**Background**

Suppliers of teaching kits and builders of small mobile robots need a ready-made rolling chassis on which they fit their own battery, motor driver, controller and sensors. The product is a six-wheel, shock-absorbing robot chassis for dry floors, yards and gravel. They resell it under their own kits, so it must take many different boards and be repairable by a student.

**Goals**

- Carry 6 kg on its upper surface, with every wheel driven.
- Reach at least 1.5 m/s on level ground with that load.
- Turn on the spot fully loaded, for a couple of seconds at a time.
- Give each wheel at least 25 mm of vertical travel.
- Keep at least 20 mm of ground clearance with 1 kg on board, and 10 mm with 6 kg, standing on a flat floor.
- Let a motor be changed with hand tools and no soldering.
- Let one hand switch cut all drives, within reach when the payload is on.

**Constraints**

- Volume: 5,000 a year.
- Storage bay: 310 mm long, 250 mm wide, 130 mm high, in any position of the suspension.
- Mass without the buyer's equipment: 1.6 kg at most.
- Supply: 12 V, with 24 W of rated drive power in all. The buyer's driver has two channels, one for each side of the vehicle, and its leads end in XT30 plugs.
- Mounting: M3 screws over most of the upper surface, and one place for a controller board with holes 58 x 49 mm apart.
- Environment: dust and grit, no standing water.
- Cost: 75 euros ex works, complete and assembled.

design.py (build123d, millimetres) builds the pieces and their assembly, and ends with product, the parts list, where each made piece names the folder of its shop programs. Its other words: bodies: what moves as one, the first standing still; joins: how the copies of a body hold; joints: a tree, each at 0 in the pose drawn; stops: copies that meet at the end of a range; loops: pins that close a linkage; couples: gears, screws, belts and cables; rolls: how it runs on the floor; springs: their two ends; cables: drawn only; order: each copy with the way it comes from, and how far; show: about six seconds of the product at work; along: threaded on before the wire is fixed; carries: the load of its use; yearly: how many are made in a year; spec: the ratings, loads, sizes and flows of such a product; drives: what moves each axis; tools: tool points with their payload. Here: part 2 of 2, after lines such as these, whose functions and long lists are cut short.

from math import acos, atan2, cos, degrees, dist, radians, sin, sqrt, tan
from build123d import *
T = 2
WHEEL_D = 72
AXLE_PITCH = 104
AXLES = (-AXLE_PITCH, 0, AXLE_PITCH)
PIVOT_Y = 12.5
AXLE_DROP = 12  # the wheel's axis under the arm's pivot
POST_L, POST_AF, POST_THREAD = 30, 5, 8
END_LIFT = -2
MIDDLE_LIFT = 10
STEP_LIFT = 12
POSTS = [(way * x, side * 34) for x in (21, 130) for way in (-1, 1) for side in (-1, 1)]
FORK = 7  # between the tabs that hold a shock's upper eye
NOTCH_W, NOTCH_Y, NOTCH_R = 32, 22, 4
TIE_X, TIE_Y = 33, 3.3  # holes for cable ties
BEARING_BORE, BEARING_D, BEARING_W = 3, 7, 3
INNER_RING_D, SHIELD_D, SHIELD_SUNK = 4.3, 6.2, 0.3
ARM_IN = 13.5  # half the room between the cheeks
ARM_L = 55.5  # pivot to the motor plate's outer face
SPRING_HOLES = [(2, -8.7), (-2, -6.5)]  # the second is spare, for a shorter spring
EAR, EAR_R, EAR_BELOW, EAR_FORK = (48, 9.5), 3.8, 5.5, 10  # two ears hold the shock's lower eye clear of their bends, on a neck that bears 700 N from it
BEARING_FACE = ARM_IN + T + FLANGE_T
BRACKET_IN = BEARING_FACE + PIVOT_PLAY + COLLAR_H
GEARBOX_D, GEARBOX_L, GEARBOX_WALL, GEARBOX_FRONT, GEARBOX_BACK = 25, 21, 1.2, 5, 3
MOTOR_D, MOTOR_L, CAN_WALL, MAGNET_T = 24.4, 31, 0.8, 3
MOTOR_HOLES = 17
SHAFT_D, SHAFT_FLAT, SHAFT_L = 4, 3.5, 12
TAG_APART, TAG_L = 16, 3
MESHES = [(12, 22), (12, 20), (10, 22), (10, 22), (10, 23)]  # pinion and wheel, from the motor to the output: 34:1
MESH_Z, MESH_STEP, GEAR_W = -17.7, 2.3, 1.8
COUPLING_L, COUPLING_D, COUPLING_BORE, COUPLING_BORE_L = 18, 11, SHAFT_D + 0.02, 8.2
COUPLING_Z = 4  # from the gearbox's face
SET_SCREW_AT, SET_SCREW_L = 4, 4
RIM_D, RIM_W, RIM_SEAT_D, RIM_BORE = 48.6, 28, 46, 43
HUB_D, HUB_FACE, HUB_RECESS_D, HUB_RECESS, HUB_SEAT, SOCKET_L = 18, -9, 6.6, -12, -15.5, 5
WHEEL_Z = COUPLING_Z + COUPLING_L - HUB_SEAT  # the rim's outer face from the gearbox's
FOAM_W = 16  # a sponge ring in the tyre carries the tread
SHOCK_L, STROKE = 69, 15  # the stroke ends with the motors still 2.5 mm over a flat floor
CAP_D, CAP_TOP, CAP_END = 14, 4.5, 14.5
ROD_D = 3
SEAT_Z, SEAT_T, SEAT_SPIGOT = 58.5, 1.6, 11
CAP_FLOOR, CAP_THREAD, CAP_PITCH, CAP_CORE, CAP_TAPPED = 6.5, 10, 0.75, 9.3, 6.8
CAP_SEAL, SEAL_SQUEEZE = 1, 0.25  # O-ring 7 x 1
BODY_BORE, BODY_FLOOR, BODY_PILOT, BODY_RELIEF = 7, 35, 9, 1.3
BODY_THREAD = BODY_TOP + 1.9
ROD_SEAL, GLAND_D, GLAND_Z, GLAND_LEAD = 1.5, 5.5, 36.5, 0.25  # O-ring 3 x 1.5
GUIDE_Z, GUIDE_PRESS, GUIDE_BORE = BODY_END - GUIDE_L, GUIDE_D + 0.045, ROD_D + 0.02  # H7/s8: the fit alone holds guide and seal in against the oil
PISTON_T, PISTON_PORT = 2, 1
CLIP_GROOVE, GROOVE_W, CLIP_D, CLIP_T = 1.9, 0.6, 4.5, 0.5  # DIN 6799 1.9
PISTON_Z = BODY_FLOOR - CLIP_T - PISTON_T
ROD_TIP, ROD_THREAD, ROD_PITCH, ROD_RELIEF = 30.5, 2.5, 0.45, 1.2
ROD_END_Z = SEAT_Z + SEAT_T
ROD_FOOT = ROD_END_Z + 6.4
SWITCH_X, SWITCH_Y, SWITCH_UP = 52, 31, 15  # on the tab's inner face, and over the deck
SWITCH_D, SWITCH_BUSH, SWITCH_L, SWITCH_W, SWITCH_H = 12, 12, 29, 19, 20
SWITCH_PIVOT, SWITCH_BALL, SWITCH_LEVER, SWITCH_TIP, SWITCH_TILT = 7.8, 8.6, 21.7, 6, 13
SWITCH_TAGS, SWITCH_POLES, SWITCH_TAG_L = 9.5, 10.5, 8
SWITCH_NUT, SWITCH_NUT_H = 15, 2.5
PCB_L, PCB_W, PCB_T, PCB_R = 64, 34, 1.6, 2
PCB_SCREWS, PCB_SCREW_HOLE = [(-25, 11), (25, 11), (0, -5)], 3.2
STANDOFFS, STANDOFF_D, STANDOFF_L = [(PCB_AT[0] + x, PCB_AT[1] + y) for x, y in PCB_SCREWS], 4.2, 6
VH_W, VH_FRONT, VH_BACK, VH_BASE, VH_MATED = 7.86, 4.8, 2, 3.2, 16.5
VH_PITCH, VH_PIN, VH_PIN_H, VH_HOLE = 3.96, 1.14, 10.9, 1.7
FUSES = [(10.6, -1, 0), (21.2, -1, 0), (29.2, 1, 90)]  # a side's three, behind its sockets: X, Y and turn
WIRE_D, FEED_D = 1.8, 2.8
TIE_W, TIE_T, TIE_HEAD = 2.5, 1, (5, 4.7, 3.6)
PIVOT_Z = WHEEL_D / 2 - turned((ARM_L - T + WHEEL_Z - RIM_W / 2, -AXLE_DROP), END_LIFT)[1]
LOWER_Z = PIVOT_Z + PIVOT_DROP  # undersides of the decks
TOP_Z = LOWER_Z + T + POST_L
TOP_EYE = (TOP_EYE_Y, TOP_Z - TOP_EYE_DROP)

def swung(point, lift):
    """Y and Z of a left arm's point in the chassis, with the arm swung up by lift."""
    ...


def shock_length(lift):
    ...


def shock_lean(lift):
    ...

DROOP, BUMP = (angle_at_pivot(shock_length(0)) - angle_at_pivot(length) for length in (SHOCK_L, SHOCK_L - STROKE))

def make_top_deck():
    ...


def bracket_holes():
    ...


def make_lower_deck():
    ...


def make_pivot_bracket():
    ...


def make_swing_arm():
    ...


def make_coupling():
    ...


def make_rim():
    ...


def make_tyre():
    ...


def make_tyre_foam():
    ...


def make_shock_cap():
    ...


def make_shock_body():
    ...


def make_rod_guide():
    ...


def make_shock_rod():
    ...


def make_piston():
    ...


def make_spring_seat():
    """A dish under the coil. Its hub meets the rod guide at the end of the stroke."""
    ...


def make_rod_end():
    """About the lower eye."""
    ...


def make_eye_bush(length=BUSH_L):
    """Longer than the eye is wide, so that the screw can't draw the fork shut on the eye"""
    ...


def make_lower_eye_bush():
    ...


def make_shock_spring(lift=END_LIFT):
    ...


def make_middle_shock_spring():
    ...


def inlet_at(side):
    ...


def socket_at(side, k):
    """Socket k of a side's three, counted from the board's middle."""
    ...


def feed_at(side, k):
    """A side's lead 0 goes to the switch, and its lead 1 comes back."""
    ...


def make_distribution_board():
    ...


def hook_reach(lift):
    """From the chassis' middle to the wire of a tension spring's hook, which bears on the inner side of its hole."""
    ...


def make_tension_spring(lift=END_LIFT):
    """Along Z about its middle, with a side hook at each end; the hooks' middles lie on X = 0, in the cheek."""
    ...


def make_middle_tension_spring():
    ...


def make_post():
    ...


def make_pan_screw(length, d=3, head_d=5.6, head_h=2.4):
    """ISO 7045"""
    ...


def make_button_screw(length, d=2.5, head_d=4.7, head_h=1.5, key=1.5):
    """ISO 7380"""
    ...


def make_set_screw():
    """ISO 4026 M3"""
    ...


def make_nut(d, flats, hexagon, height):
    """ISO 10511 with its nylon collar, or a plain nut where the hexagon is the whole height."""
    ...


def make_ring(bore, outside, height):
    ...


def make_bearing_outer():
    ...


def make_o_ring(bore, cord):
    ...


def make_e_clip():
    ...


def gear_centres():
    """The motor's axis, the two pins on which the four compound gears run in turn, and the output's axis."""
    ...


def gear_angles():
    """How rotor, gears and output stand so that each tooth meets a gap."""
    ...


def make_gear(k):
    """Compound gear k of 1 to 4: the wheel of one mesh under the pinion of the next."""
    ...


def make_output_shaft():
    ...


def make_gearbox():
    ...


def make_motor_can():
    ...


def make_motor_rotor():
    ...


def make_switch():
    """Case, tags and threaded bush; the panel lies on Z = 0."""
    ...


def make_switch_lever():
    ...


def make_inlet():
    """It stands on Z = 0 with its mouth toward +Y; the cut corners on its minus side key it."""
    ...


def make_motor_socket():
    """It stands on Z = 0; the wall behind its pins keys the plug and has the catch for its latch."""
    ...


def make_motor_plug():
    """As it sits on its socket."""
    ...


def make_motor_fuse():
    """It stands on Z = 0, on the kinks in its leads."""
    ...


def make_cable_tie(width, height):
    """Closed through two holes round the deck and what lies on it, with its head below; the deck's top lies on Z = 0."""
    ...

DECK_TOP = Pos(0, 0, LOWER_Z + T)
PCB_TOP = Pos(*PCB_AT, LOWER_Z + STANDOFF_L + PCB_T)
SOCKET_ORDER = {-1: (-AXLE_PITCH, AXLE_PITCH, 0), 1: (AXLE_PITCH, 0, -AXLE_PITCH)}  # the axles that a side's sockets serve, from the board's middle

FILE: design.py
class Corner:
    """One of the six wheel stations. The right ones are the left ones turned about Z."""

    def __init__(self, n, x, side):
        self.n, self.x, self.side = n, x, side
        self.name = f"{('rear', 'middle', 'front')[AXLES.index(x)]} {'left' if side > 0 else 'right'}"
        self.lift = END_LIFT if x else MIDDLE_LIFT
        self.pressed = SHOCK_L - shock_length(self.lift)
        self.frame = Pos(x, 0, 0) * Rot(0, 0, 90 - 90 * side)
        self.arm = self.frame * Pos(0, PIVOT_Y, PIVOT_Z) * Rot(self.lift, 0, 0)
        self.motor = self.arm * Pos(0, ARM_L - T, -AXLE_DROP) * Rot(-90, 0, 0)
        self.train = [self.motor * Pos(*centre) * Rot(0, 0, angle) for centre, angle in zip(gear_centres(), gear_angles())]
        self.shaft = self.train[-1]
        self.wheel = self.shaft * Pos(0, 0, WHEEL_Z)
        self.shock = self.frame * Pos(0, *TOP_EYE) * Rot(-90 - shock_lean(self.lift), 0, 0)
        self.rod = self.shock * Pos(0, 0, -self.pressed)
        self.lower_eye = self.rod * Pos(0, 0, SHOCK_L)
        self.outward = (1 if x >= 0 else -1) * side  # the way along the corner's own X to the nearer end of the chassis
        self.socket = PCB_TOP * Pos(*socket_at(side, SOCKET_ORDER[side].index(x)))

    def across(self, place, way, distance):
        """On the X axis of place, that far to one side, with Z pointing on that way."""
        return place * Rot(0, 90 * way, 0) * Pos(0, 0, distance)


CORNERS = [Corner(2 * i + j + 1, x, side) for i, x in enumerate(AXLES) for j, side in enumerate((-1, 1))]
ENDS = [c for c in CORNERS if c.x]
MIDDLE = [c for c in CORNERS if not c.x]
BOTH = (-1, 1)
FLIP = Rot(180, 0, 0)
SWITCH_PLACE = DECK_TOP * Pos(SWITCH_X, SWITCH_Y, SWITCH_UP) * Rot(-90, 0, 0)
LEVER_PLACE = SWITCH_PLACE * Pos(0, 0, SWITCH_PIVOT) * Rot(0, -SWITCH_TILT, 0)
BRACKET_BOLTS = [(axle + x, y) for axle in AXLES for x, y in bracket_holes()]


def tension_place(c, way):
    """Across the axle of corner c, on the front or rear cheeks."""
    return Pos(c.x, 0, swung(SPRING_HOLES[0], c.lift)[1]) * Rot(0, 0, 90 - 90 * way) * Pos(ARM_IN + T / 2, 0, 0) * Rot(90, 0, 0)


if __name__ == "__main__":
    post, bracket, arm = make_post(), make_pivot_bracket(), make_swing_arm()
    m3x6, m3x10, m3x12, m3_nut = make_pan_screw(6), make_pan_screw(10), make_pan_screw(12), make_nut(3, 5.5, 2.4, 4)
    upper_screw, lower_screw, eye_nut, set_screw = make_button_screw(16), make_button_screw(20), make_nut(2.5, 5, 2, 2.75), make_set_screw()
    outer, inner = make_bearing_outer(), make_ring(BEARING_BORE, INNER_RING_D, BEARING_W)
    gearbox, can, rotor, shaft = make_gearbox(), make_motor_can(), make_motor_rotor(), make_output_shaft()
    gears = {k: make_gear(k) for k in range(1, len(MESHES))}
    coupling, rim, tyre, foam = make_coupling(), make_rim(), make_tyre(), make_tyre_foam()
    cap, body, guide, rod, piston = make_shock_cap(), make_shock_body(), make_rod_guide(), make_shock_rod(), make_piston()
    seat, rod_end, bush, long_bush, clip = make_spring_seat(), make_rod_end(), make_eye_bush(), make_lower_eye_bush(), make_e_clip()
    cap_seal, rod_seal = make_o_ring(BODY_BORE, CAP_SEAL), make_o_ring(ROD_D, ROD_SEAL)
    coil, middle_coil, pull, middle_pull = make_shock_spring(), make_middle_shock_spring(), make_tension_spring(), make_middle_tension_spring()
    standoff, inlet, socket, plug = make_ring(3, STANDOFF_D, STANDOFF_L), make_inlet(), make_motor_socket(), make_motor_plug()
    fuse, lead_tie = make_motor_fuse(), make_cable_tie(2 * TIE_Y - TIE_T, 2 * FEED_D)
    assembly = Compound(children=[
        Pos(0, 0, LOWER_Z) * make_lower_deck(),  # Lower deck-1
        Pos(0, 0, TOP_Z) * make_top_deck(),  # Top deck-1
        *[Pos(x, y, LOWER_Z + T) * post for x, y in POSTS],  # Post
        *[Pos(x, y, LOWER_Z) * FLIP * m3x6 for x, y in POSTS],  # Post screw, thread lock
        *[Pos(x, y, TOP_Z + T) * m3x6 for x, y in POSTS],  # Post screw, thread lock
        *[Pos(x, 0, LOWER_Z) * bracket for x in AXLES],  # Pivot bracket
        *[Pos(x, y, LOWER_Z + T) * m3x10 for x, y in BRACKET_BOLTS],  # Bracket screw
        *[Pos(x, y, LOWER_Z - T) * FLIP * m3_nut for x, y in BRACKET_BOLTS],  # Bracket locknut
        *[c.arm * arm for c in CORNERS],  # Swing arm
        *[c.across(c.arm, way, BEARING_FACE) * FLIP * outer for c in CORNERS for way in BOTH],  # Pivot bearing outer ring
        *[c.across(c.arm, way, BEARING_FACE) * FLIP * inner for c in CORNERS for way in BOTH],  # Pivot bearing inner ring
        *[c.across(c.arm, way, BRACKET_IN + T) * m3x12 for c in CORNERS for way in BOTH],  # Pivot screw
        *[c.across(c.arm, way, BEARING_FACE - BEARING_W) * FLIP * m3_nut for c in CORNERS for way in BOTH],  # Pivot locknut
        *[c.motor * gearbox for c in CORNERS],  # Gearbox housing
        *[c.motor * can for c in CORNERS],  # Motor can
        *[c.train[0] * rotor for c in CORNERS],  # Motor rotor
        *[c.train[1] * gears[1] for c in CORNERS],  # First gear
        *[c.train[2] * gears[2] for c in CORNERS],  # Second gear
        *[c.train[3] * gears[3] for c in CORNERS],  # Third gear
        *[c.train[4] * gears[4] for c in CORNERS],  # Fourth gear
        *[c.shaft * shaft for c in CORNERS],  # Output shaft
        *[c.motor * Pos(0, way * MOTOR_HOLES / 2, T) * m3x6 for c in CORNERS for way in BOTH],  # Motor screw, thread lock
        *[c.shaft * Pos(0, 0, COUPLING_Z) * coupling for c in CORNERS],  # Coupling
        *[c.shaft * Pos(0, SHAFT_FLAT - SHAFT_D / 2 + SET_SCREW_L, COUPLING_Z + SET_SCREW_AT) * Rot(-90, 0, 0) * set_screw for c in CORNERS],  # Set screw, thread lock
        *[c.wheel * rim for c in CORNERS],  # Rim
        *[c.wheel * Pos(0, 0, -RIM_W / 2) * tyre for c in CORNERS],  # Tyre
        *[c.wheel * Pos(0, 0, -(RIM_W + FOAM_W) / 2) * foam for c in CORNERS],  # Tyre foam
        *[c.wheel * Pos(0, 0, HUB_RECESS) * m3x10 for c in CORNERS],  # Wheel screw, nylon patch
        *[c.shock * cap for c in CORNERS],  # Shock cap
        *[c.shock * Pos(0, 0, CAP_FLOOR + (CAP_SEAL - SEAL_SQUEEZE) / 2) * cap_seal for c in CORNERS],  # Cap seal
        *[c.shock * body for c in CORNERS],  # Shock body
        *[c.shock * Pos(0, 0, (GLAND_Z + GUIDE_Z) / 2) * rod_seal for c in CORNERS],  # Rod seal
        *[c.shock * Pos(0, 0, GUIDE_Z) * guide for c in CORNERS],  # Rod guide
        *[c.rod * rod for c in CORNERS],  # Shock rod
        *[c.rod * Pos(0, 0, PISTON_Z) * piston for c in CORNERS],  # Piston
        *[c.rod * Pos(0, 0, z) * clip for c in CORNERS for z in (PISTON_Z - CLIP_T, PISTON_Z + PISTON_T)],  # Piston clip
        *[c.rod * Pos(0, 0, SEAT_Z) * seat for c in CORNERS],  # Spring seat
        *[c.lower_eye * rod_end for c in CORNERS],  # Rod end
        *[c.shock * Pos(0, 0, CAP_END) * coil for c in ENDS],  # Shock spring
        *[c.shock * Pos(0, 0, CAP_END) * middle_coil for c in MIDDLE],  # Middle shock spring
        *[c.across(c.shock, 1, 0) * bush for c in CORNERS],  # Eye bush
        *[c.across(c.lower_eye, 1, 0) * long_bush for c in CORNERS],  # Lower eye bush
        *[c.across(c.shock, c.outward, FORK / 2 + T) * upper_screw for c in CORNERS],  # Upper eye screw
        *[c.across(c.lower_eye, c.outward, EAR_FORK / 2 + T) * lower_screw for c in CORNERS],  # Lower eye screw
        *[c.across(eye, -c.outward, fork / 2 + T) * eye_nut for c in CORNERS for eye, fork in ((c.shock, FORK), (c.lower_eye, EAR_FORK))],  # Eye locknut
        *[tension_place(c, c.side) * pull for c in ENDS],  # Tension spring
        *[tension_place(c, c.side) * middle_pull for c in MIDDLE],  # Middle tension spring
        SWITCH_PLACE * make_switch(),  # Switch-1
        LEVER_PLACE * make_switch_lever(),  # Switch lever-1
        SWITCH_PLACE * Pos(0, 0, T) * make_nut(SWITCH_D, SWITCH_NUT, SWITCH_NUT_H, SWITCH_NUT_H),  # Switch nut-1
        *[Pos(x, y, LOWER_Z) * standoff for x, y in STANDOFFS],  # Board standoff
        PCB_TOP * Pos(0, 0, -PCB_T) * make_distribution_board(),  # Distribution board-1
        *[PCB_TOP * Pos(x, y) * m3x6 for x, y in PCB_SCREWS],  # Board screw, thread lock
        *[PCB_TOP * Pos(*inlet_at(side)) * inlet for side in BOTH],  # Supply inlet
        *[PCB_TOP * Pos(-side * x, y) * Rot(0, 0, turn) * fuse for side in BOTH for x, y, turn in FUSES],  # Motor fuse
        *[c.socket * socket for c in CORNERS],  # Motor socket
        *[c.socket * plug for c in CORNERS],  # Motor plug
        *[DECK_TOP * Pos(way * TIE_X, 0) * Rot(0, 0, 90) * lead_tie for way in BOTH],  # Lead tie
    ])


# ---------------------------------------------------------------- Product

def at(place, *point):
    return [round(v, 4) for v in (place * Pos(*point)).position] if point else [round(v, 4) for v in place.position]


def way(place, x, y, z):
    return [round(v, 5) for v in (place * Pos(x, y, z)).position - place.position]


def one(c, *pieces):
    """The corner's copy of each piece."""
    return [f"{piece}-{c.n}" for piece in pieces]


def two(c, *pieces):
    """The corner's two copies of each piece."""
    return [f"{piece}-{2 * c.n - k}" for piece in pieces for k in (1, 0)]


def spring_of(c, piece):
    return f"Middle {piece.lower()}-{MIDDLE.index(c) + 1}" if c in MIDDLE else f"{piece}-{ENDS.index(c) + 1}"


def every(piece, count, first=1):
    return [f"{piece}-{k}" for k in range(first, first + count)]


def thread(male, d, pitch, start, end):
    return {"male": male, "d": d, "pitch": pitch, "from": start, "to": end}


GEARS = ["First gear", "Second gear", "Third gear", "Fourth gear"]
TRAIN = ["Motor rotor", *GEARS, "Output shaft"]
GEARMOTOR = "gear motor 25GA-370, brushed, 12 V, 4 W, 500 rpm, spur gearbox 34:1"
BEARING = "flanged ball bearing F683ZZ, 3 x 7 x 3"
SWITCH = "heavy-duty toggle switch M12, on-off, DPST, 25 A 12 V DC"
PULL_SPRING = "extension spring 0.6 x 3.6 x 26.5, side hooks, 1.75 N/mm"
SHEET = {"material": "aluminium 5052-H32", "finish": "#2c2c2c paint"}
BRIGHT = {"finish": "nickel plated"}

pieces = {
    "Lower deck": {"folder": "lower_deck", **SHEET},
    "Top deck": {"folder": "top_deck", **SHEET},
    "Pivot bracket": {"folder": "pivot_bracket", **SHEET},
    "Swing arm": {"folder": "swing_arm", **SHEET},
    "Coupling": {"folder": "coupling", "material": "brass C360", "finish": "brass",
                 "threads": [thread(False, 3, 0.5, [0, 0, COUPLING_L], [0, 0, COUPLING_BORE_L]), thread(False, 3, 0.5, [0, COUPLING_D / 2, SET_SCREW_AT], [0, SHAFT_D / 2, SET_SCREW_AT])]},
    "Rim": {"folder": "rim", "material": "ABS", "finish": "#c01c22 metallic paint"},
    "Tyre": {"folder": "tyre", "material": "rubber NR", "finish": "#333333 rubber"},
    "Tyre foam": {"folder": "tyre_foam", "material": "foam", "finish": "dark grey plastic"},
    "Shock cap": {"folder": "shock_cap", "material": "PA6-GF30", "finish": "black plastic",
                  "threads": [thread(False, CAP_THREAD, CAP_PITCH, [0, 0, CAP_END], [0, 0, CAP_END - CAP_TAPPED])]},
    "Shock body": {"folder": "shock_body", "material": "aluminium 6061-T6", "finish": "#1c1c1c anodised",
                   "threads": [thread(True, CAP_THREAD, CAP_PITCH, [0, 0, BODY_THREAD], [0, 0, CAP_END - BODY_RELIEF])]},
    "Rod guide": {"folder": "rod_guide", "material": "brass C360", "finish": "brass"},
    "Shock rod": {"folder": "shock_rod", "material": "stainless steel 303", "finish": "polished steel",
                  "threads": [thread(True, ROD_THREAD, ROD_PITCH, [0, 0, ROD_FOOT], [0, 0, ROD_END_Z + ROD_RELIEF])]},
    "Piston": {"folder": "piston", "material": "acetal (POM)", "finish": "white plastic"},
    "Spring seat": {"folder": "spring_seat", "material": "PA6-GF30", "finish": "black plastic"},
    "Rod end": {"folder": "rod_end", "material": "PA6-GF30", "finish": "black plastic",
                "threads": [thread(False, ROD_THREAD, ROD_PITCH, [0, 0, ROD_END_Z - SHOCK_L], [0, 0, ROD_FOOT - SHOCK_L])]},
    "Eye bush": {"folder": "eye_bush", "material": "brass C360", "finish": "brass"},
    "Lower eye bush": {"folder": "lower_eye_bush", "material": "brass C360", "finish": "brass"},
    "Distribution board": {"folder": "distribution_board", "material": "FR4", "finish": "black plastic"},
    "Shock spring": {"folder": "shock_spring", "material": "spring steel", **BRIGHT},
    "Middle shock spring": {"folder": "middle_shock_spring", "material": "spring steel", **BRIGHT},
    "Tension spring": {"bought": PULL_SPRING, "material": "spring steel", "grams": 0.6, "flexible": True, **BRIGHT},
    "Middle tension spring": {"bought": PULL_SPRING, "material": "spring steel", "grams": 0.6, "flexible": True, **BRIGHT},
    "Post": {"bought": "hexagon standoff M3 x 30, female-female, 5 across flats, brass", "material": "brass", "finish": "brass", "grams": 4.7,
             "threads": [thread(False, 3, 0.5, [0, 0, 0], [0, 0, POST_THREAD]), thread(False, 3, 0.5, [0, 0, POST_L], [0, 0, POST_L - POST_THREAD])]},
    "Gearbox housing": {"bought": GEARMOTOR, "material": "zinc", "finish": "#85857f zinc", "grams": 30,
                        "threads": [thread(False, 3, 0.5, [0, y, 0], [0, y, -GEARBOX_FRONT]) for y in (-MOTOR_HOLES / 2, MOTOR_HOLES / 2)]},
    "Motor can": {"bought": GEARMOTOR, "material": "steel", "finish": "#85857f zinc", "grams": 34},
    "Motor rotor": {"bought": GEARMOTOR, "material": "steel", "finish": "copper", "grams": 18},
    **{gear: {"bought": GEARMOTOR, "material": "steel", "finish": "steel", "grams": 0.8} for gear in GEARS},
    "Output shaft": {"bought": GEARMOTOR, "material": "steel", "finish": "steel", "grams": 3},
    "Pivot bearing outer ring": {"bought": BEARING, "material": "bearing steel", "finish": "steel", "grams": 0.4},
    "Pivot bearing inner ring": {"bought": BEARING, "material": "bearing steel", "finish": "steel", "grams": 0.15},
    "Cap seal": {"bought": "ORING 7x1", "material": "rubber NBR"},
    "Rod seal": {"bought": "ORING 3x1.5", "material": "rubber NBR"},
    "Piston clip": {"bought": "DIN6799 1.9"},
    "Post screw, thread lock": {"bought": "ISO7045 M3x6", **BRIGHT},
    "Motor screw, thread lock": {"bought": "ISO7045 M3x6", **BRIGHT},
    "Wheel screw, nylon patch": {"bought": "ISO7045 M3x10", **BRIGHT},
    "Bracket screw": {"bought": "ISO7045 M3x10", **BRIGHT},
    "Pivot screw": {"bought": "ISO7045 M3x12", **BRIGHT},
    "Bracket locknut": {"bought": "ISO10511 M3", **BRIGHT},
    "Pivot locknut": {"bought": "ISO10511 M3", **BRIGHT},
    "Set screw, thread lock": {"bought": "ISO4026 M3x4"},
    "Upper eye screw": {"bought": "ISO7380 M2.5x16", **BRIGHT},
    "Lower eye screw": {"bought": "ISO7380 M2.5x20", **BRIGHT},
    "Eye locknut": {"bought": "ISO10511 M2.5", **BRIGHT},
    "Switch": {"bought": SWITCH, "material": "thermoset plastic", "finish": "black plastic", "grams": 22,
               "threads": [thread(True, SWITCH_D, 1, [0, 0, 0.5], [0, 0, SWITCH_BUSH])]},
    "Switch lever": {"bought": SWITCH, "material": "brass", "finish": "chrome", "grams": 5.5},
    "Switch nut": {"bought": "hex lock nut M12x1, 15 across flats, 2.5 high", "material": "brass", "grams": 1.9, **BRIGHT,
                   "threads": [thread(False, SWITCH_D, 1, [0, 0, 0], [0, 0, SWITCH_NUT_H])]},
    "Board standoff": {"bought": "STANDOFF M3x6"},
    "Board screw, thread lock": {"bought": "ISO7045 M3x6", **BRIGHT},
    "Supply inlet": {"bought": "XT30PW-M board plug, 2 poles, keyed, 15 A, 30 A peak", "material": "pa6", "finish": "black plastic", "grams": 1.2},
    "Motor socket": {"bought": "JST B2P-VH header, 2 poles, keyed, 10 A", "material": "pa66", "finish": "black plastic", "grams": 0.6},
    "Motor plug": {"bought": "JST VHR-2N housing with crimp contacts, 2 poles, latching, 10 A", "material": "pa66", "finish": "black plastic", "grams": 0.9},
    "Motor fuse": {"bought": "resettable fuse, radial, 5.1 pitch, 0.65 A hold, 1.3 A trip, 60 V", "material": "thermoset plastic", "finish": "#d8a020 plastic", "grams": 0.6},
    "Lead tie": {"bought": "cable tie 2.5 x 100, nylon, 80 N", "material": "pa66", "finish": "black plastic", "grams": 0.15, "flexible": True},
}

bodies = {"frame": ["Lower deck-1"], "switch lever": ["Switch lever-1"]}
joints = [{"name": "switch", "type": "hinge", "on": "frame", "moves": "switch lever", "at": at(SWITCH_PLACE, 0, 0, SWITCH_PIVOT), "axis": way(SWITCH_PLACE, 0, 1, 0),
           "range": [0, 2 * SWITCH_TILT], "holds_by": ["Switch-1", "Switch lever-1"]}]  # by the spring inside the switch
joins = [*[[tie, "Lower deck-1", "tie"] for tie in every("Lead tie", 2)], *[[stud, "Lower deck-1", "press"] for stud in every("Board standoff", len(STANDOFFS))],
         *[[part, "Distribution board-1", "solder"] for part in every("Supply inlet", 2) + every("Motor socket", len(CORNERS)) + every("Motor fuse", len(CORNERS))]]
stops, loops, couples, springs, drives, order = [], [], [], [], [], []

for c in CORNERS:
    arm_, wheel_, shock_, rod_ = (f"{c.name} {link}" for link in ("arm", "wheel", "shock", "shock rod"))
    train_ = [f"{c.name} {piece.lower()}" for piece in TRAIN[:-1]] + [wheel_]
    (upper_bush, lower_bush), lower_nut, clips = one(c, "Eye bush", "Lower eye bush"), two(c, "Eye locknut")[1], two(c, "Piston clip")
    pivot_axis, wheel_axis, rod_axis = way(c.arm, 1, 0, 0), way(c.motor, 0, 0, c.side), way(c.shock, 0, 0, -1)
    bodies[arm_] = [*one(c, "Swing arm", "Gearbox housing", "Motor can", "Lower eye screw"), *two(c, "Pivot bearing outer ring", "Motor screw, thread lock"), lower_bush, lower_nut]
    bodies[wheel_] = one(c, "Output shaft", "Coupling", "Set screw, thread lock", "Rim", "Tyre", "Tyre foam", "Wheel screw, nylon patch")
    bodies[shock_] = one(c, "Shock cap", "Cap seal", "Shock body", "Rod seal", "Rod guide")
    bodies[rod_] = [*one(c, "Shock rod", "Piston", "Spring seat", "Rod end"), *clips]
    joints += [
        {"name": arm_, "type": "hinge", "on": "frame", "moves": arm_, "at": at(c.arm), "axis": pivot_axis, "range": [DROOP - c.lift, BUMP - c.lift],
         "lifted": True},  # an arm hangs fully down only when the chassis is lifted, or over a hollow
        {"name": wheel_, "type": "hinge", "on": arm_, "moves": wheel_, "at": at(c.motor), "axis": wheel_axis},
        {"name": shock_, "type": "hinge", "on": "frame", "moves": shock_, "at": at(c.shock), "axis": pivot_axis,
         "range": [shock_lean(c.lift) - shock_lean(DROOP), shock_lean(c.lift) - shock_lean(BUMP)]},
        {"name": rod_, "type": "slide", "on": shock_, "moves": rod_, "at": at(c.shock, 0, 0, GUIDE_Z), "axis": rod_axis, "range": [-c.pressed, STROKE - c.pressed]},
    ]
    for k, (pinion, wheel) in reversed(list(enumerate(MESHES))):
        bodies[train_[k]] = one(c, TRAIN[k])
        joints.append({"name": train_[k], "type": "hinge", "on": arm_, "moves": train_[k], "at": at(c.train[k], 0, 0, MESH_Z + k * MESH_STEP), "axis": wheel_axis})
        couples.append({"follows": train_[k], "drive": train_[k + 1], "ratio": -wheel / pinion, "between": one(c, TRAIN[k], TRAIN[k + 1]), "unit": True})
    loops.append({"between": [rod_, arm_], "at": at(c.lower_eye), "axis": pivot_axis})
    stops += [{"joint": arm_, "at": DROOP - c.lift, "between": [clips[1], f"Shock body-{c.n}"]},
              {"joint": arm_, "at": BUMP - c.lift, "between": one(c, "Spring seat", "Rod guide")}]
    joins += [[ring, f"Swing arm-{c.n}", "press"] for ring in two(c, "Pivot bearing outer ring")]
    joins += [[*one(c, "Rod guide", "Shock body"), "press"], [*one(c, "Tyre", "Rim"), "glue"]]  # cyanoacrylate round both beads
    joins += [[*one(c, "Motor plug", "Motor socket"), "snap"]]  # its latch hooks under the socket's catch
    hook, opposite = hook_reach(c.lift), next(o for o in CORNERS if o.x == c.x and o is not c)
    springs += [{"copy": spring_of(c, "Shock spring"), "from": [shock_, at(c.shock, 0, 0, CAP_END)], "to": [rod_, at(c.rod, 0, 0, SEAT_Z)]},
                {"copy": spring_of(c, "Tension spring"), "from": [arm_, at(tension_place(c, c.side), 0, 0, -hook)], "to": [f"{opposite.name} arm", at(tension_place(c, c.side), 0, 0, hook)]}]
    # A turn on the spot with 6 kg takes 0.35 N m at a middle wheel and 0.18 at the others, for a second or two.
    drives.append({"joint": wheel_, "by": one(c, "Motor can", "Motor rotor"), "rated": 0.1, "peak": 0.49, "speed": 3000, "brake": False})

    up, down, out = rod_axis, way(c.shock, 0, 0, 1), way(c.motor, 0, 0, 1)
    order += [
        {"group": f"piston {c.n}", "steps": [
            {"put": one(c, "Shock rod")},
            {"put": [clips[1]], "from": way(c.rod, -1, 0, 0), "travel": 6},
            {"put": one(c, "Piston"), "from": up, "travel": 8},
            {"put": [clips[0]], "from": way(c.rod, -1, 0, 0), "travel": 6}]},
        {"group": f"shock {c.n}", "steps": [
            {"put": one(c, "Shock body")},
            {"put": [f"@piston {c.n}"], "from": up, "travel": 65},
            {"put": one(c, "Rod seal"), "from": down, "travel": 35},  # after the rod, whose shoulder would nick it
            {"put": one(c, "Rod guide"), "from": down, "travel": 35},
            {"put": one(c, "Cap seal"), "from": up, "travel": 10},
            {"put": one(c, "Shock cap"), "from": up, "travel": 15},  # screwed on after the body is filled with oil
            {"put": [spring_of(c, "Shock spring")], "from": down, "travel": 55},
            {"put": one(c, "Spring seat"), "from": down, "travel": 15},  # held down on the coil until the rod end is screwed on
            {"put": one(c, "Rod end"), "from": down, "travel": 10},
            {"put": [upper_bush, lower_bush], "from": pivot_axis, "travel": 15}]},
        {"group": f"wheel {c.n}", "steps": [
            {"put": one(c, "Rim")},
            {"put": one(c, "Tyre foam"), "from": out, "travel": 30},
            {"put": one(c, "Tyre"), "from": out, "travel": 35}]},  # stretched over the flange
        {"group": f"arm {c.n}", "steps": [
            {"put": one(c, "Swing arm")},
            *[{"put": two(c, "Pivot bearing outer ring", "Pivot bearing inner ring")[k::2], "from": way(c.arm, side, 0, 0), "travel": 8} for k, side in enumerate(BOTH)]]},
    ]

for k, x in enumerate(AXLES, 1):
    pair = [c for c in CORNERS if c.x == x]
    steps = [{"put": [f"Pivot bracket-{k}"]}]
    for c in pair:
        steps += [{"put": [f"@arm {c.n}"], "from": way(c.arm, 0, 1, 0), "travel": 40}]
        for screw, nut, side in zip(two(c, "Pivot screw"), two(c, "Pivot locknut"), BOTH):
            steps += [{"put": [nut], "from": [0, 0, -1], "travel": 30}, {"put": [screw], "from": way(c.arm, side, 0, 0), "travel": 15}]
    steps += [{"put": [spring_of(c, "Tension spring")], "from": [c.side, 0, 0], "travel": 10} for c in pair]  # hooked in one cheek, then drawn to the other
    order.append({"group": f"axle {k}", "steps": steps})

# The shocks are hung on the loose top deck, the middle ones first: a long 1.5 mm key reaches their screws through the holes of the end tabs.
steps = [{"put": ["Top deck-1"]}]
for c in MIDDLE + ENDS:
    steps += [{"put": [f"@shock {c.n}"], "from": way(c.shock, 0, 0, 1), "travel": 15},
              {"put": one(c, "Upper eye screw"), "from": way(c.frame, c.outward, 0, 0), "travel": 20},
              {"put": two(c, "Eye locknut")[:1], "from": way(c.frame, -c.outward, 0, 0), "travel": 10}]

order += [
    {"group": "top", "steps": steps},
    {"group": "board", "steps": [{"put": ["Distribution board-1"]}, {"put": every("Supply inlet", 2) + every("Motor socket", len(CORNERS)) + every("Motor fuse", len(CORNERS)), "from": [0, 0, 1], "travel": 10}]},
    {"put": ["Lower deck-1"]},
    {"put": every("Board standoff", len(STANDOFFS)), "from": [0, 0, -1], "travel": 10},
    {"put": every("Post", len(POSTS)), "from": [0, 0, 1], "travel": 20},
    {"put": every("Post screw, thread lock", len(POSTS)), "from": [0, 0, -1], "travel": 20},
    *[{"put": [f"@axle {k}"], "from": [0, 0, -1], "travel": 30} for k in (1, 2, 3)],
    {"put": every("Bracket screw", len(BRACKET_BOLTS)), "from": [0, 0, 1], "travel": 40},
    {"put": every("Bracket locknut", len(BRACKET_BOLTS)), "from": [0, 0, -1], "travel": 45},
    {"put": ["@board"], "from": [0, 0, 1], "travel": 35},  # the board and the switch come joined by their four leads, soldered and sleeved on the bench
    {"put": every("Board screw, thread lock", len(PCB_SCREWS)), "from": [0, 0, 1], "travel": 35},
    {"put": ["Switch-1", "Switch lever-1"], "path": [way(SWITCH_PLACE, 0, 0, -SWITCH_BUSH), way(LEVER_PLACE, 0, 0, -SWITCH_LEVER)]},
    {"put": ["Switch nut-1"], "path": [way(SWITCH_PLACE, 0, 0, SWITCH_BUSH - T), way(LEVER_PLACE, 0, 0, SWITCH_LEVER)]},
    {"put": every("Lead tie", 2), "in_place": "tied"},
]
for c in CORNERS:
    out = way(c.motor, 0, 0, 1)
    order += [{"put": one(c, "Gearbox housing", "Motor can", *TRAIN), "path": [way(c.motor, 0, 0, -SHAFT_L - 1), way(c.arm, 0, 0, -30)]},  # one unit, with its leads and plug on
              {"put": two(c, "Motor screw, thread lock"), "from": out, "travel": 20},
              {"put": one(c, "Coupling"), "from": out, "travel": 15},
              {"put": one(c, "Set screw, thread lock"), "from": way(c.shaft, 0, 1, 0), "travel": 25},
              {"put": one(c, "Motor plug"), "from": [0, 0, 1], "travel": 12}]
order += [{"put": ["@top"], "from": [0, 0, 1], "travel": 60}, {"put": every("Post screw, thread lock", len(POSTS), len(POSTS) + 1), "from": [0, 0, 1], "travel": 20}]
for c in MIDDLE + ENDS:  # the middle ones while the end shocks can still be swung out of the key's way
    order += [{"put": one(c, "Lower eye screw"), "from": way(c.frame, c.outward, 0, 0), "travel": 25},
              {"put": two(c, "Eye locknut")[1:], "from": way(c.frame, -c.outward, 0, 0), "travel": 10}]
for c in CORNERS:
    order += [{"put": [f"@wheel {c.n}"], "from": way(c.motor, 0, 0, 1), "travel": 30}, {"put": one(c, "Wheel screw, nylon patch"), "from": way(c.motor, 0, 0, 1), "travel": 25}]

# One rail: 12 V from the buyer's battery, fuse and two-channel driver, which plug into the two inlets (15 A, 30 A peak) at the lower deck's left edge.
# Each channel feeds the three motors of one side, each through its own resettable fuse on the board: 1.05 A rated, 5.2 A in a turn on the spot with 6 kg, 11 A for a moment at peak torque, 14 to 21 A stalled, until the fuses trip.
# Minus: each motor's black lead and socket, and the board's copper back to the inlet. Motor leads are 0.5 mm2, soldered to the tags and crimped in the plug.
# There are no brakes, encoders or sensors.
RED, BLACK = "#d8281c plastic", "black plastic"
# Where a motor's two leads run side by side, from its bracket to its plug: X, Y, and the height over the lower deck
LOOPS = {
    "rear right": [(-72, -18, -10), (-62, -12, -3), (-54, -11, 8), (-48, -8, 20), (-47, 0, 27)],
    "rear left": [(-72, 14, -13), (-64, 2, -10), (-56, -4, -1), (-47, -6, 9), (-43, -11, 18), (-51, -16, 27), (-69, -11, 28), (-81, 1, 28)],
    "middle right": [(12, -26, -2), (18, -23, 11), (27, -18, 24), (38, -13, 25), (40, -9, 17), (28, -8, 9), (0, -8, 8), (-18, -8, 14), (-27, -5, 22), (-30, 1, 27)],
    "middle left": [(-39, 18, -12), (-54, 10, -10), (-62, 1, -3), (-62, -8, 8), (-61, -8, 16), (-64, -4, 23), (-71, 1, 27)],
    "front right": [(71, -19, -10), (62, -11, -2), (58, -8, 11), (53, -7, 22), (44, -6, 27), (30, -4, 23), (12, -3, 15), (-10, -5, 11), (-28, -10, 9), (-37, -10, 15), (-40, -4, 25)],
    "front left": [(69, 15, -14), (57, 3, -11), (51, -5, -1), (49, -7, 12), (44, -2, 23), (34, 4, 25), (19, 7, 17), (0, 7, 11), (-22, 5, 13), (-42, 2, 17), (-55, 0, 22), (-62, 2, 27)],
}


def on_deck(x, y, height):
    return at(DECK_TOP, x, y, height)


def motor_lead(c, red):
    """From its plug down through its loop, into the bracket's open side, and between the pivots to its tag."""
    pin = -1 if red else 1
    tag = -pin * c.side  # the right motors face the other way, so red takes their other tag and all six drive forward
    toward = 1 if LOOPS[c.name][0][0] > c.x else -1
    way_out = [(c.x + toward, c.side * 10, -18), (c.x + toward * 6, c.side * 21, -12)]
    if abs(LOOPS[c.name][0][0] - c.x) > NOTCH_W / 2:
        way_out += [(c.x + toward * 20, c.side * 24, -10)]
    middle = [Vector(on_deck(*point)) for point in way_out + LOOPS[c.name]] + [Vector(at(c.socket, 0, -3 * WIRE_D, VH_MATED + 6)), Vector(at(c.socket, 0, 0, VH_MATED))]
    points, aside = [["frame", at(c.socket, pin * VH_PITCH / 2, 0, VH_MATED), [0, 0, 1]]], Vector(pin, 0, 0)
    for k in reversed(range(len(middle) - 1)):
        ahead = (middle[k + 1] - middle[max(k - 1, 0)]).normalized()
        aside = (aside - ahead * aside.dot(ahead)).normalized()
        points.append(["frame", at(Pos(middle[k] + aside * 0.6 * WIRE_D))])
    points += [[f"{c.name} arm", at(c.arm, tag * 4.5, -6.5, -2)],
               [f"{c.name} arm", at(c.motor, tag * TAG_APART / 2, 0, -GEARBOX_L - MOTOR_L - TAG_L), way(c.arm, 0, 1, -0.6)]]
    return {"d": WIRE_D, "finish": RED if red else BLACK, "through": points}


def feed_lead(side, k):
    """From its tag on the switch, under both ties, between the sockets and down into the board. The four lie two by two, with a quarter of a twist."""
    arch, pad = (5 - 1.5 * k) * FEED_D, feed_at(side, k)
    y, z = -side * FEED_D / 2, (0.5 - k) * FEED_D
    bundle = [(TIE_X, 90, FEED_D), (0, 45, FEED_D + 4), (-TIE_X, 0, FEED_D)]
    return {"d": FEED_D, "finish": BLACK, "through": [
        ["frame", at(SWITCH_PLACE, (1 - k) * SWITCH_TAGS, side * SWITCH_POLES / 2, -SWITCH_H - SWITCH_TAG_L), [-1, 0.5 * k - 0.7, 0.4 * side - 0.6]],
        *[["frame", at(DECK_TOP * Pos(x, 0, height) * Rot(twist, 0, 0), 0, y, z), [-1, 0, 0]] for x, twist, height in bundle],
        ["frame", at(PCB_TOP, y + 3, y - PCB_W / 2 - 3, arch - 5), [-0.8, 1, 0.8]],
        *[["frame", at(PCB_TOP * Pos(pad[0], pad[1] - arch) * Rot(angle, 0, 0), 0, arch, 0), way(Rot(angle, 0, 0), 0, 0, -1)] for angle in (90, 45)],
        ["frame", at(PCB_TOP, *pad, 0), [0, 0, -1]]]}


cables = [motor_lead(c, red) for c in CORNERS for red in (True, False)] + [feed_lead(side, k) for side in BOTH for k in (0, 1)]


def pose(roll, rear=END_LIFT, middle=END_LIFT, front=END_LIFT):
    lifts = dict(zip(AXLES, (rear, middle, front)))
    return {"roll": roll, **{f"{c.name} wheel": degrees(roll / (WHEEL_D / 2)) for c in MIDDLE}, **{f"{c.name} arm": lifts[c.x] - c.lift for c in CORNERS}}


show = [{"move": pose(0), "seconds": 0.6},
        {"move": pose(100), "seconds": 1, "steady": True},
        {"move": pose(170, front=STEP_LIFT), "seconds": 0.7, "steady": True},
        {"move": pose(170 + AXLE_PITCH, middle=STEP_LIFT), "seconds": 1, "steady": True},
        {"move": pose(170 + 2 * AXLE_PITCH, rear=STEP_LIFT), "seconds": 1, "steady": True},
        {"move": pose(450), "seconds": 0.7, "steady": True},
        {"move": pose(0), "seconds": 1.6}]

product = {
    "name": "Six-wheel sprung robot chassis",
    "yearly": 5000,
    "pieces": pieces,
    "bodies": bodies,
    "joins": joins,
    "joints": joints,
    "stops": stops,
    "loops": loops,
    "couples": couples,
    "springs": springs,
    "drives": drives,
    "rolls": {"along": [1, 0, 0], "wheels": [[f"{c.name} wheel", f"Tyre-{c.n}"] for c in ENDS]},
    "tools": [{"on": "Top deck-1", "at": [0, 0, TOP_Z + T], "payload_kg": 6}],
    "carries": [{"on": ["Top deck-1"], "newtons": 60}],
    "cables": cables,
    "order": order,
    "show": show,
    "spec": {"size": [280, 215, 111], "grams": 1400, "volts": 12, "watts": 24},
}
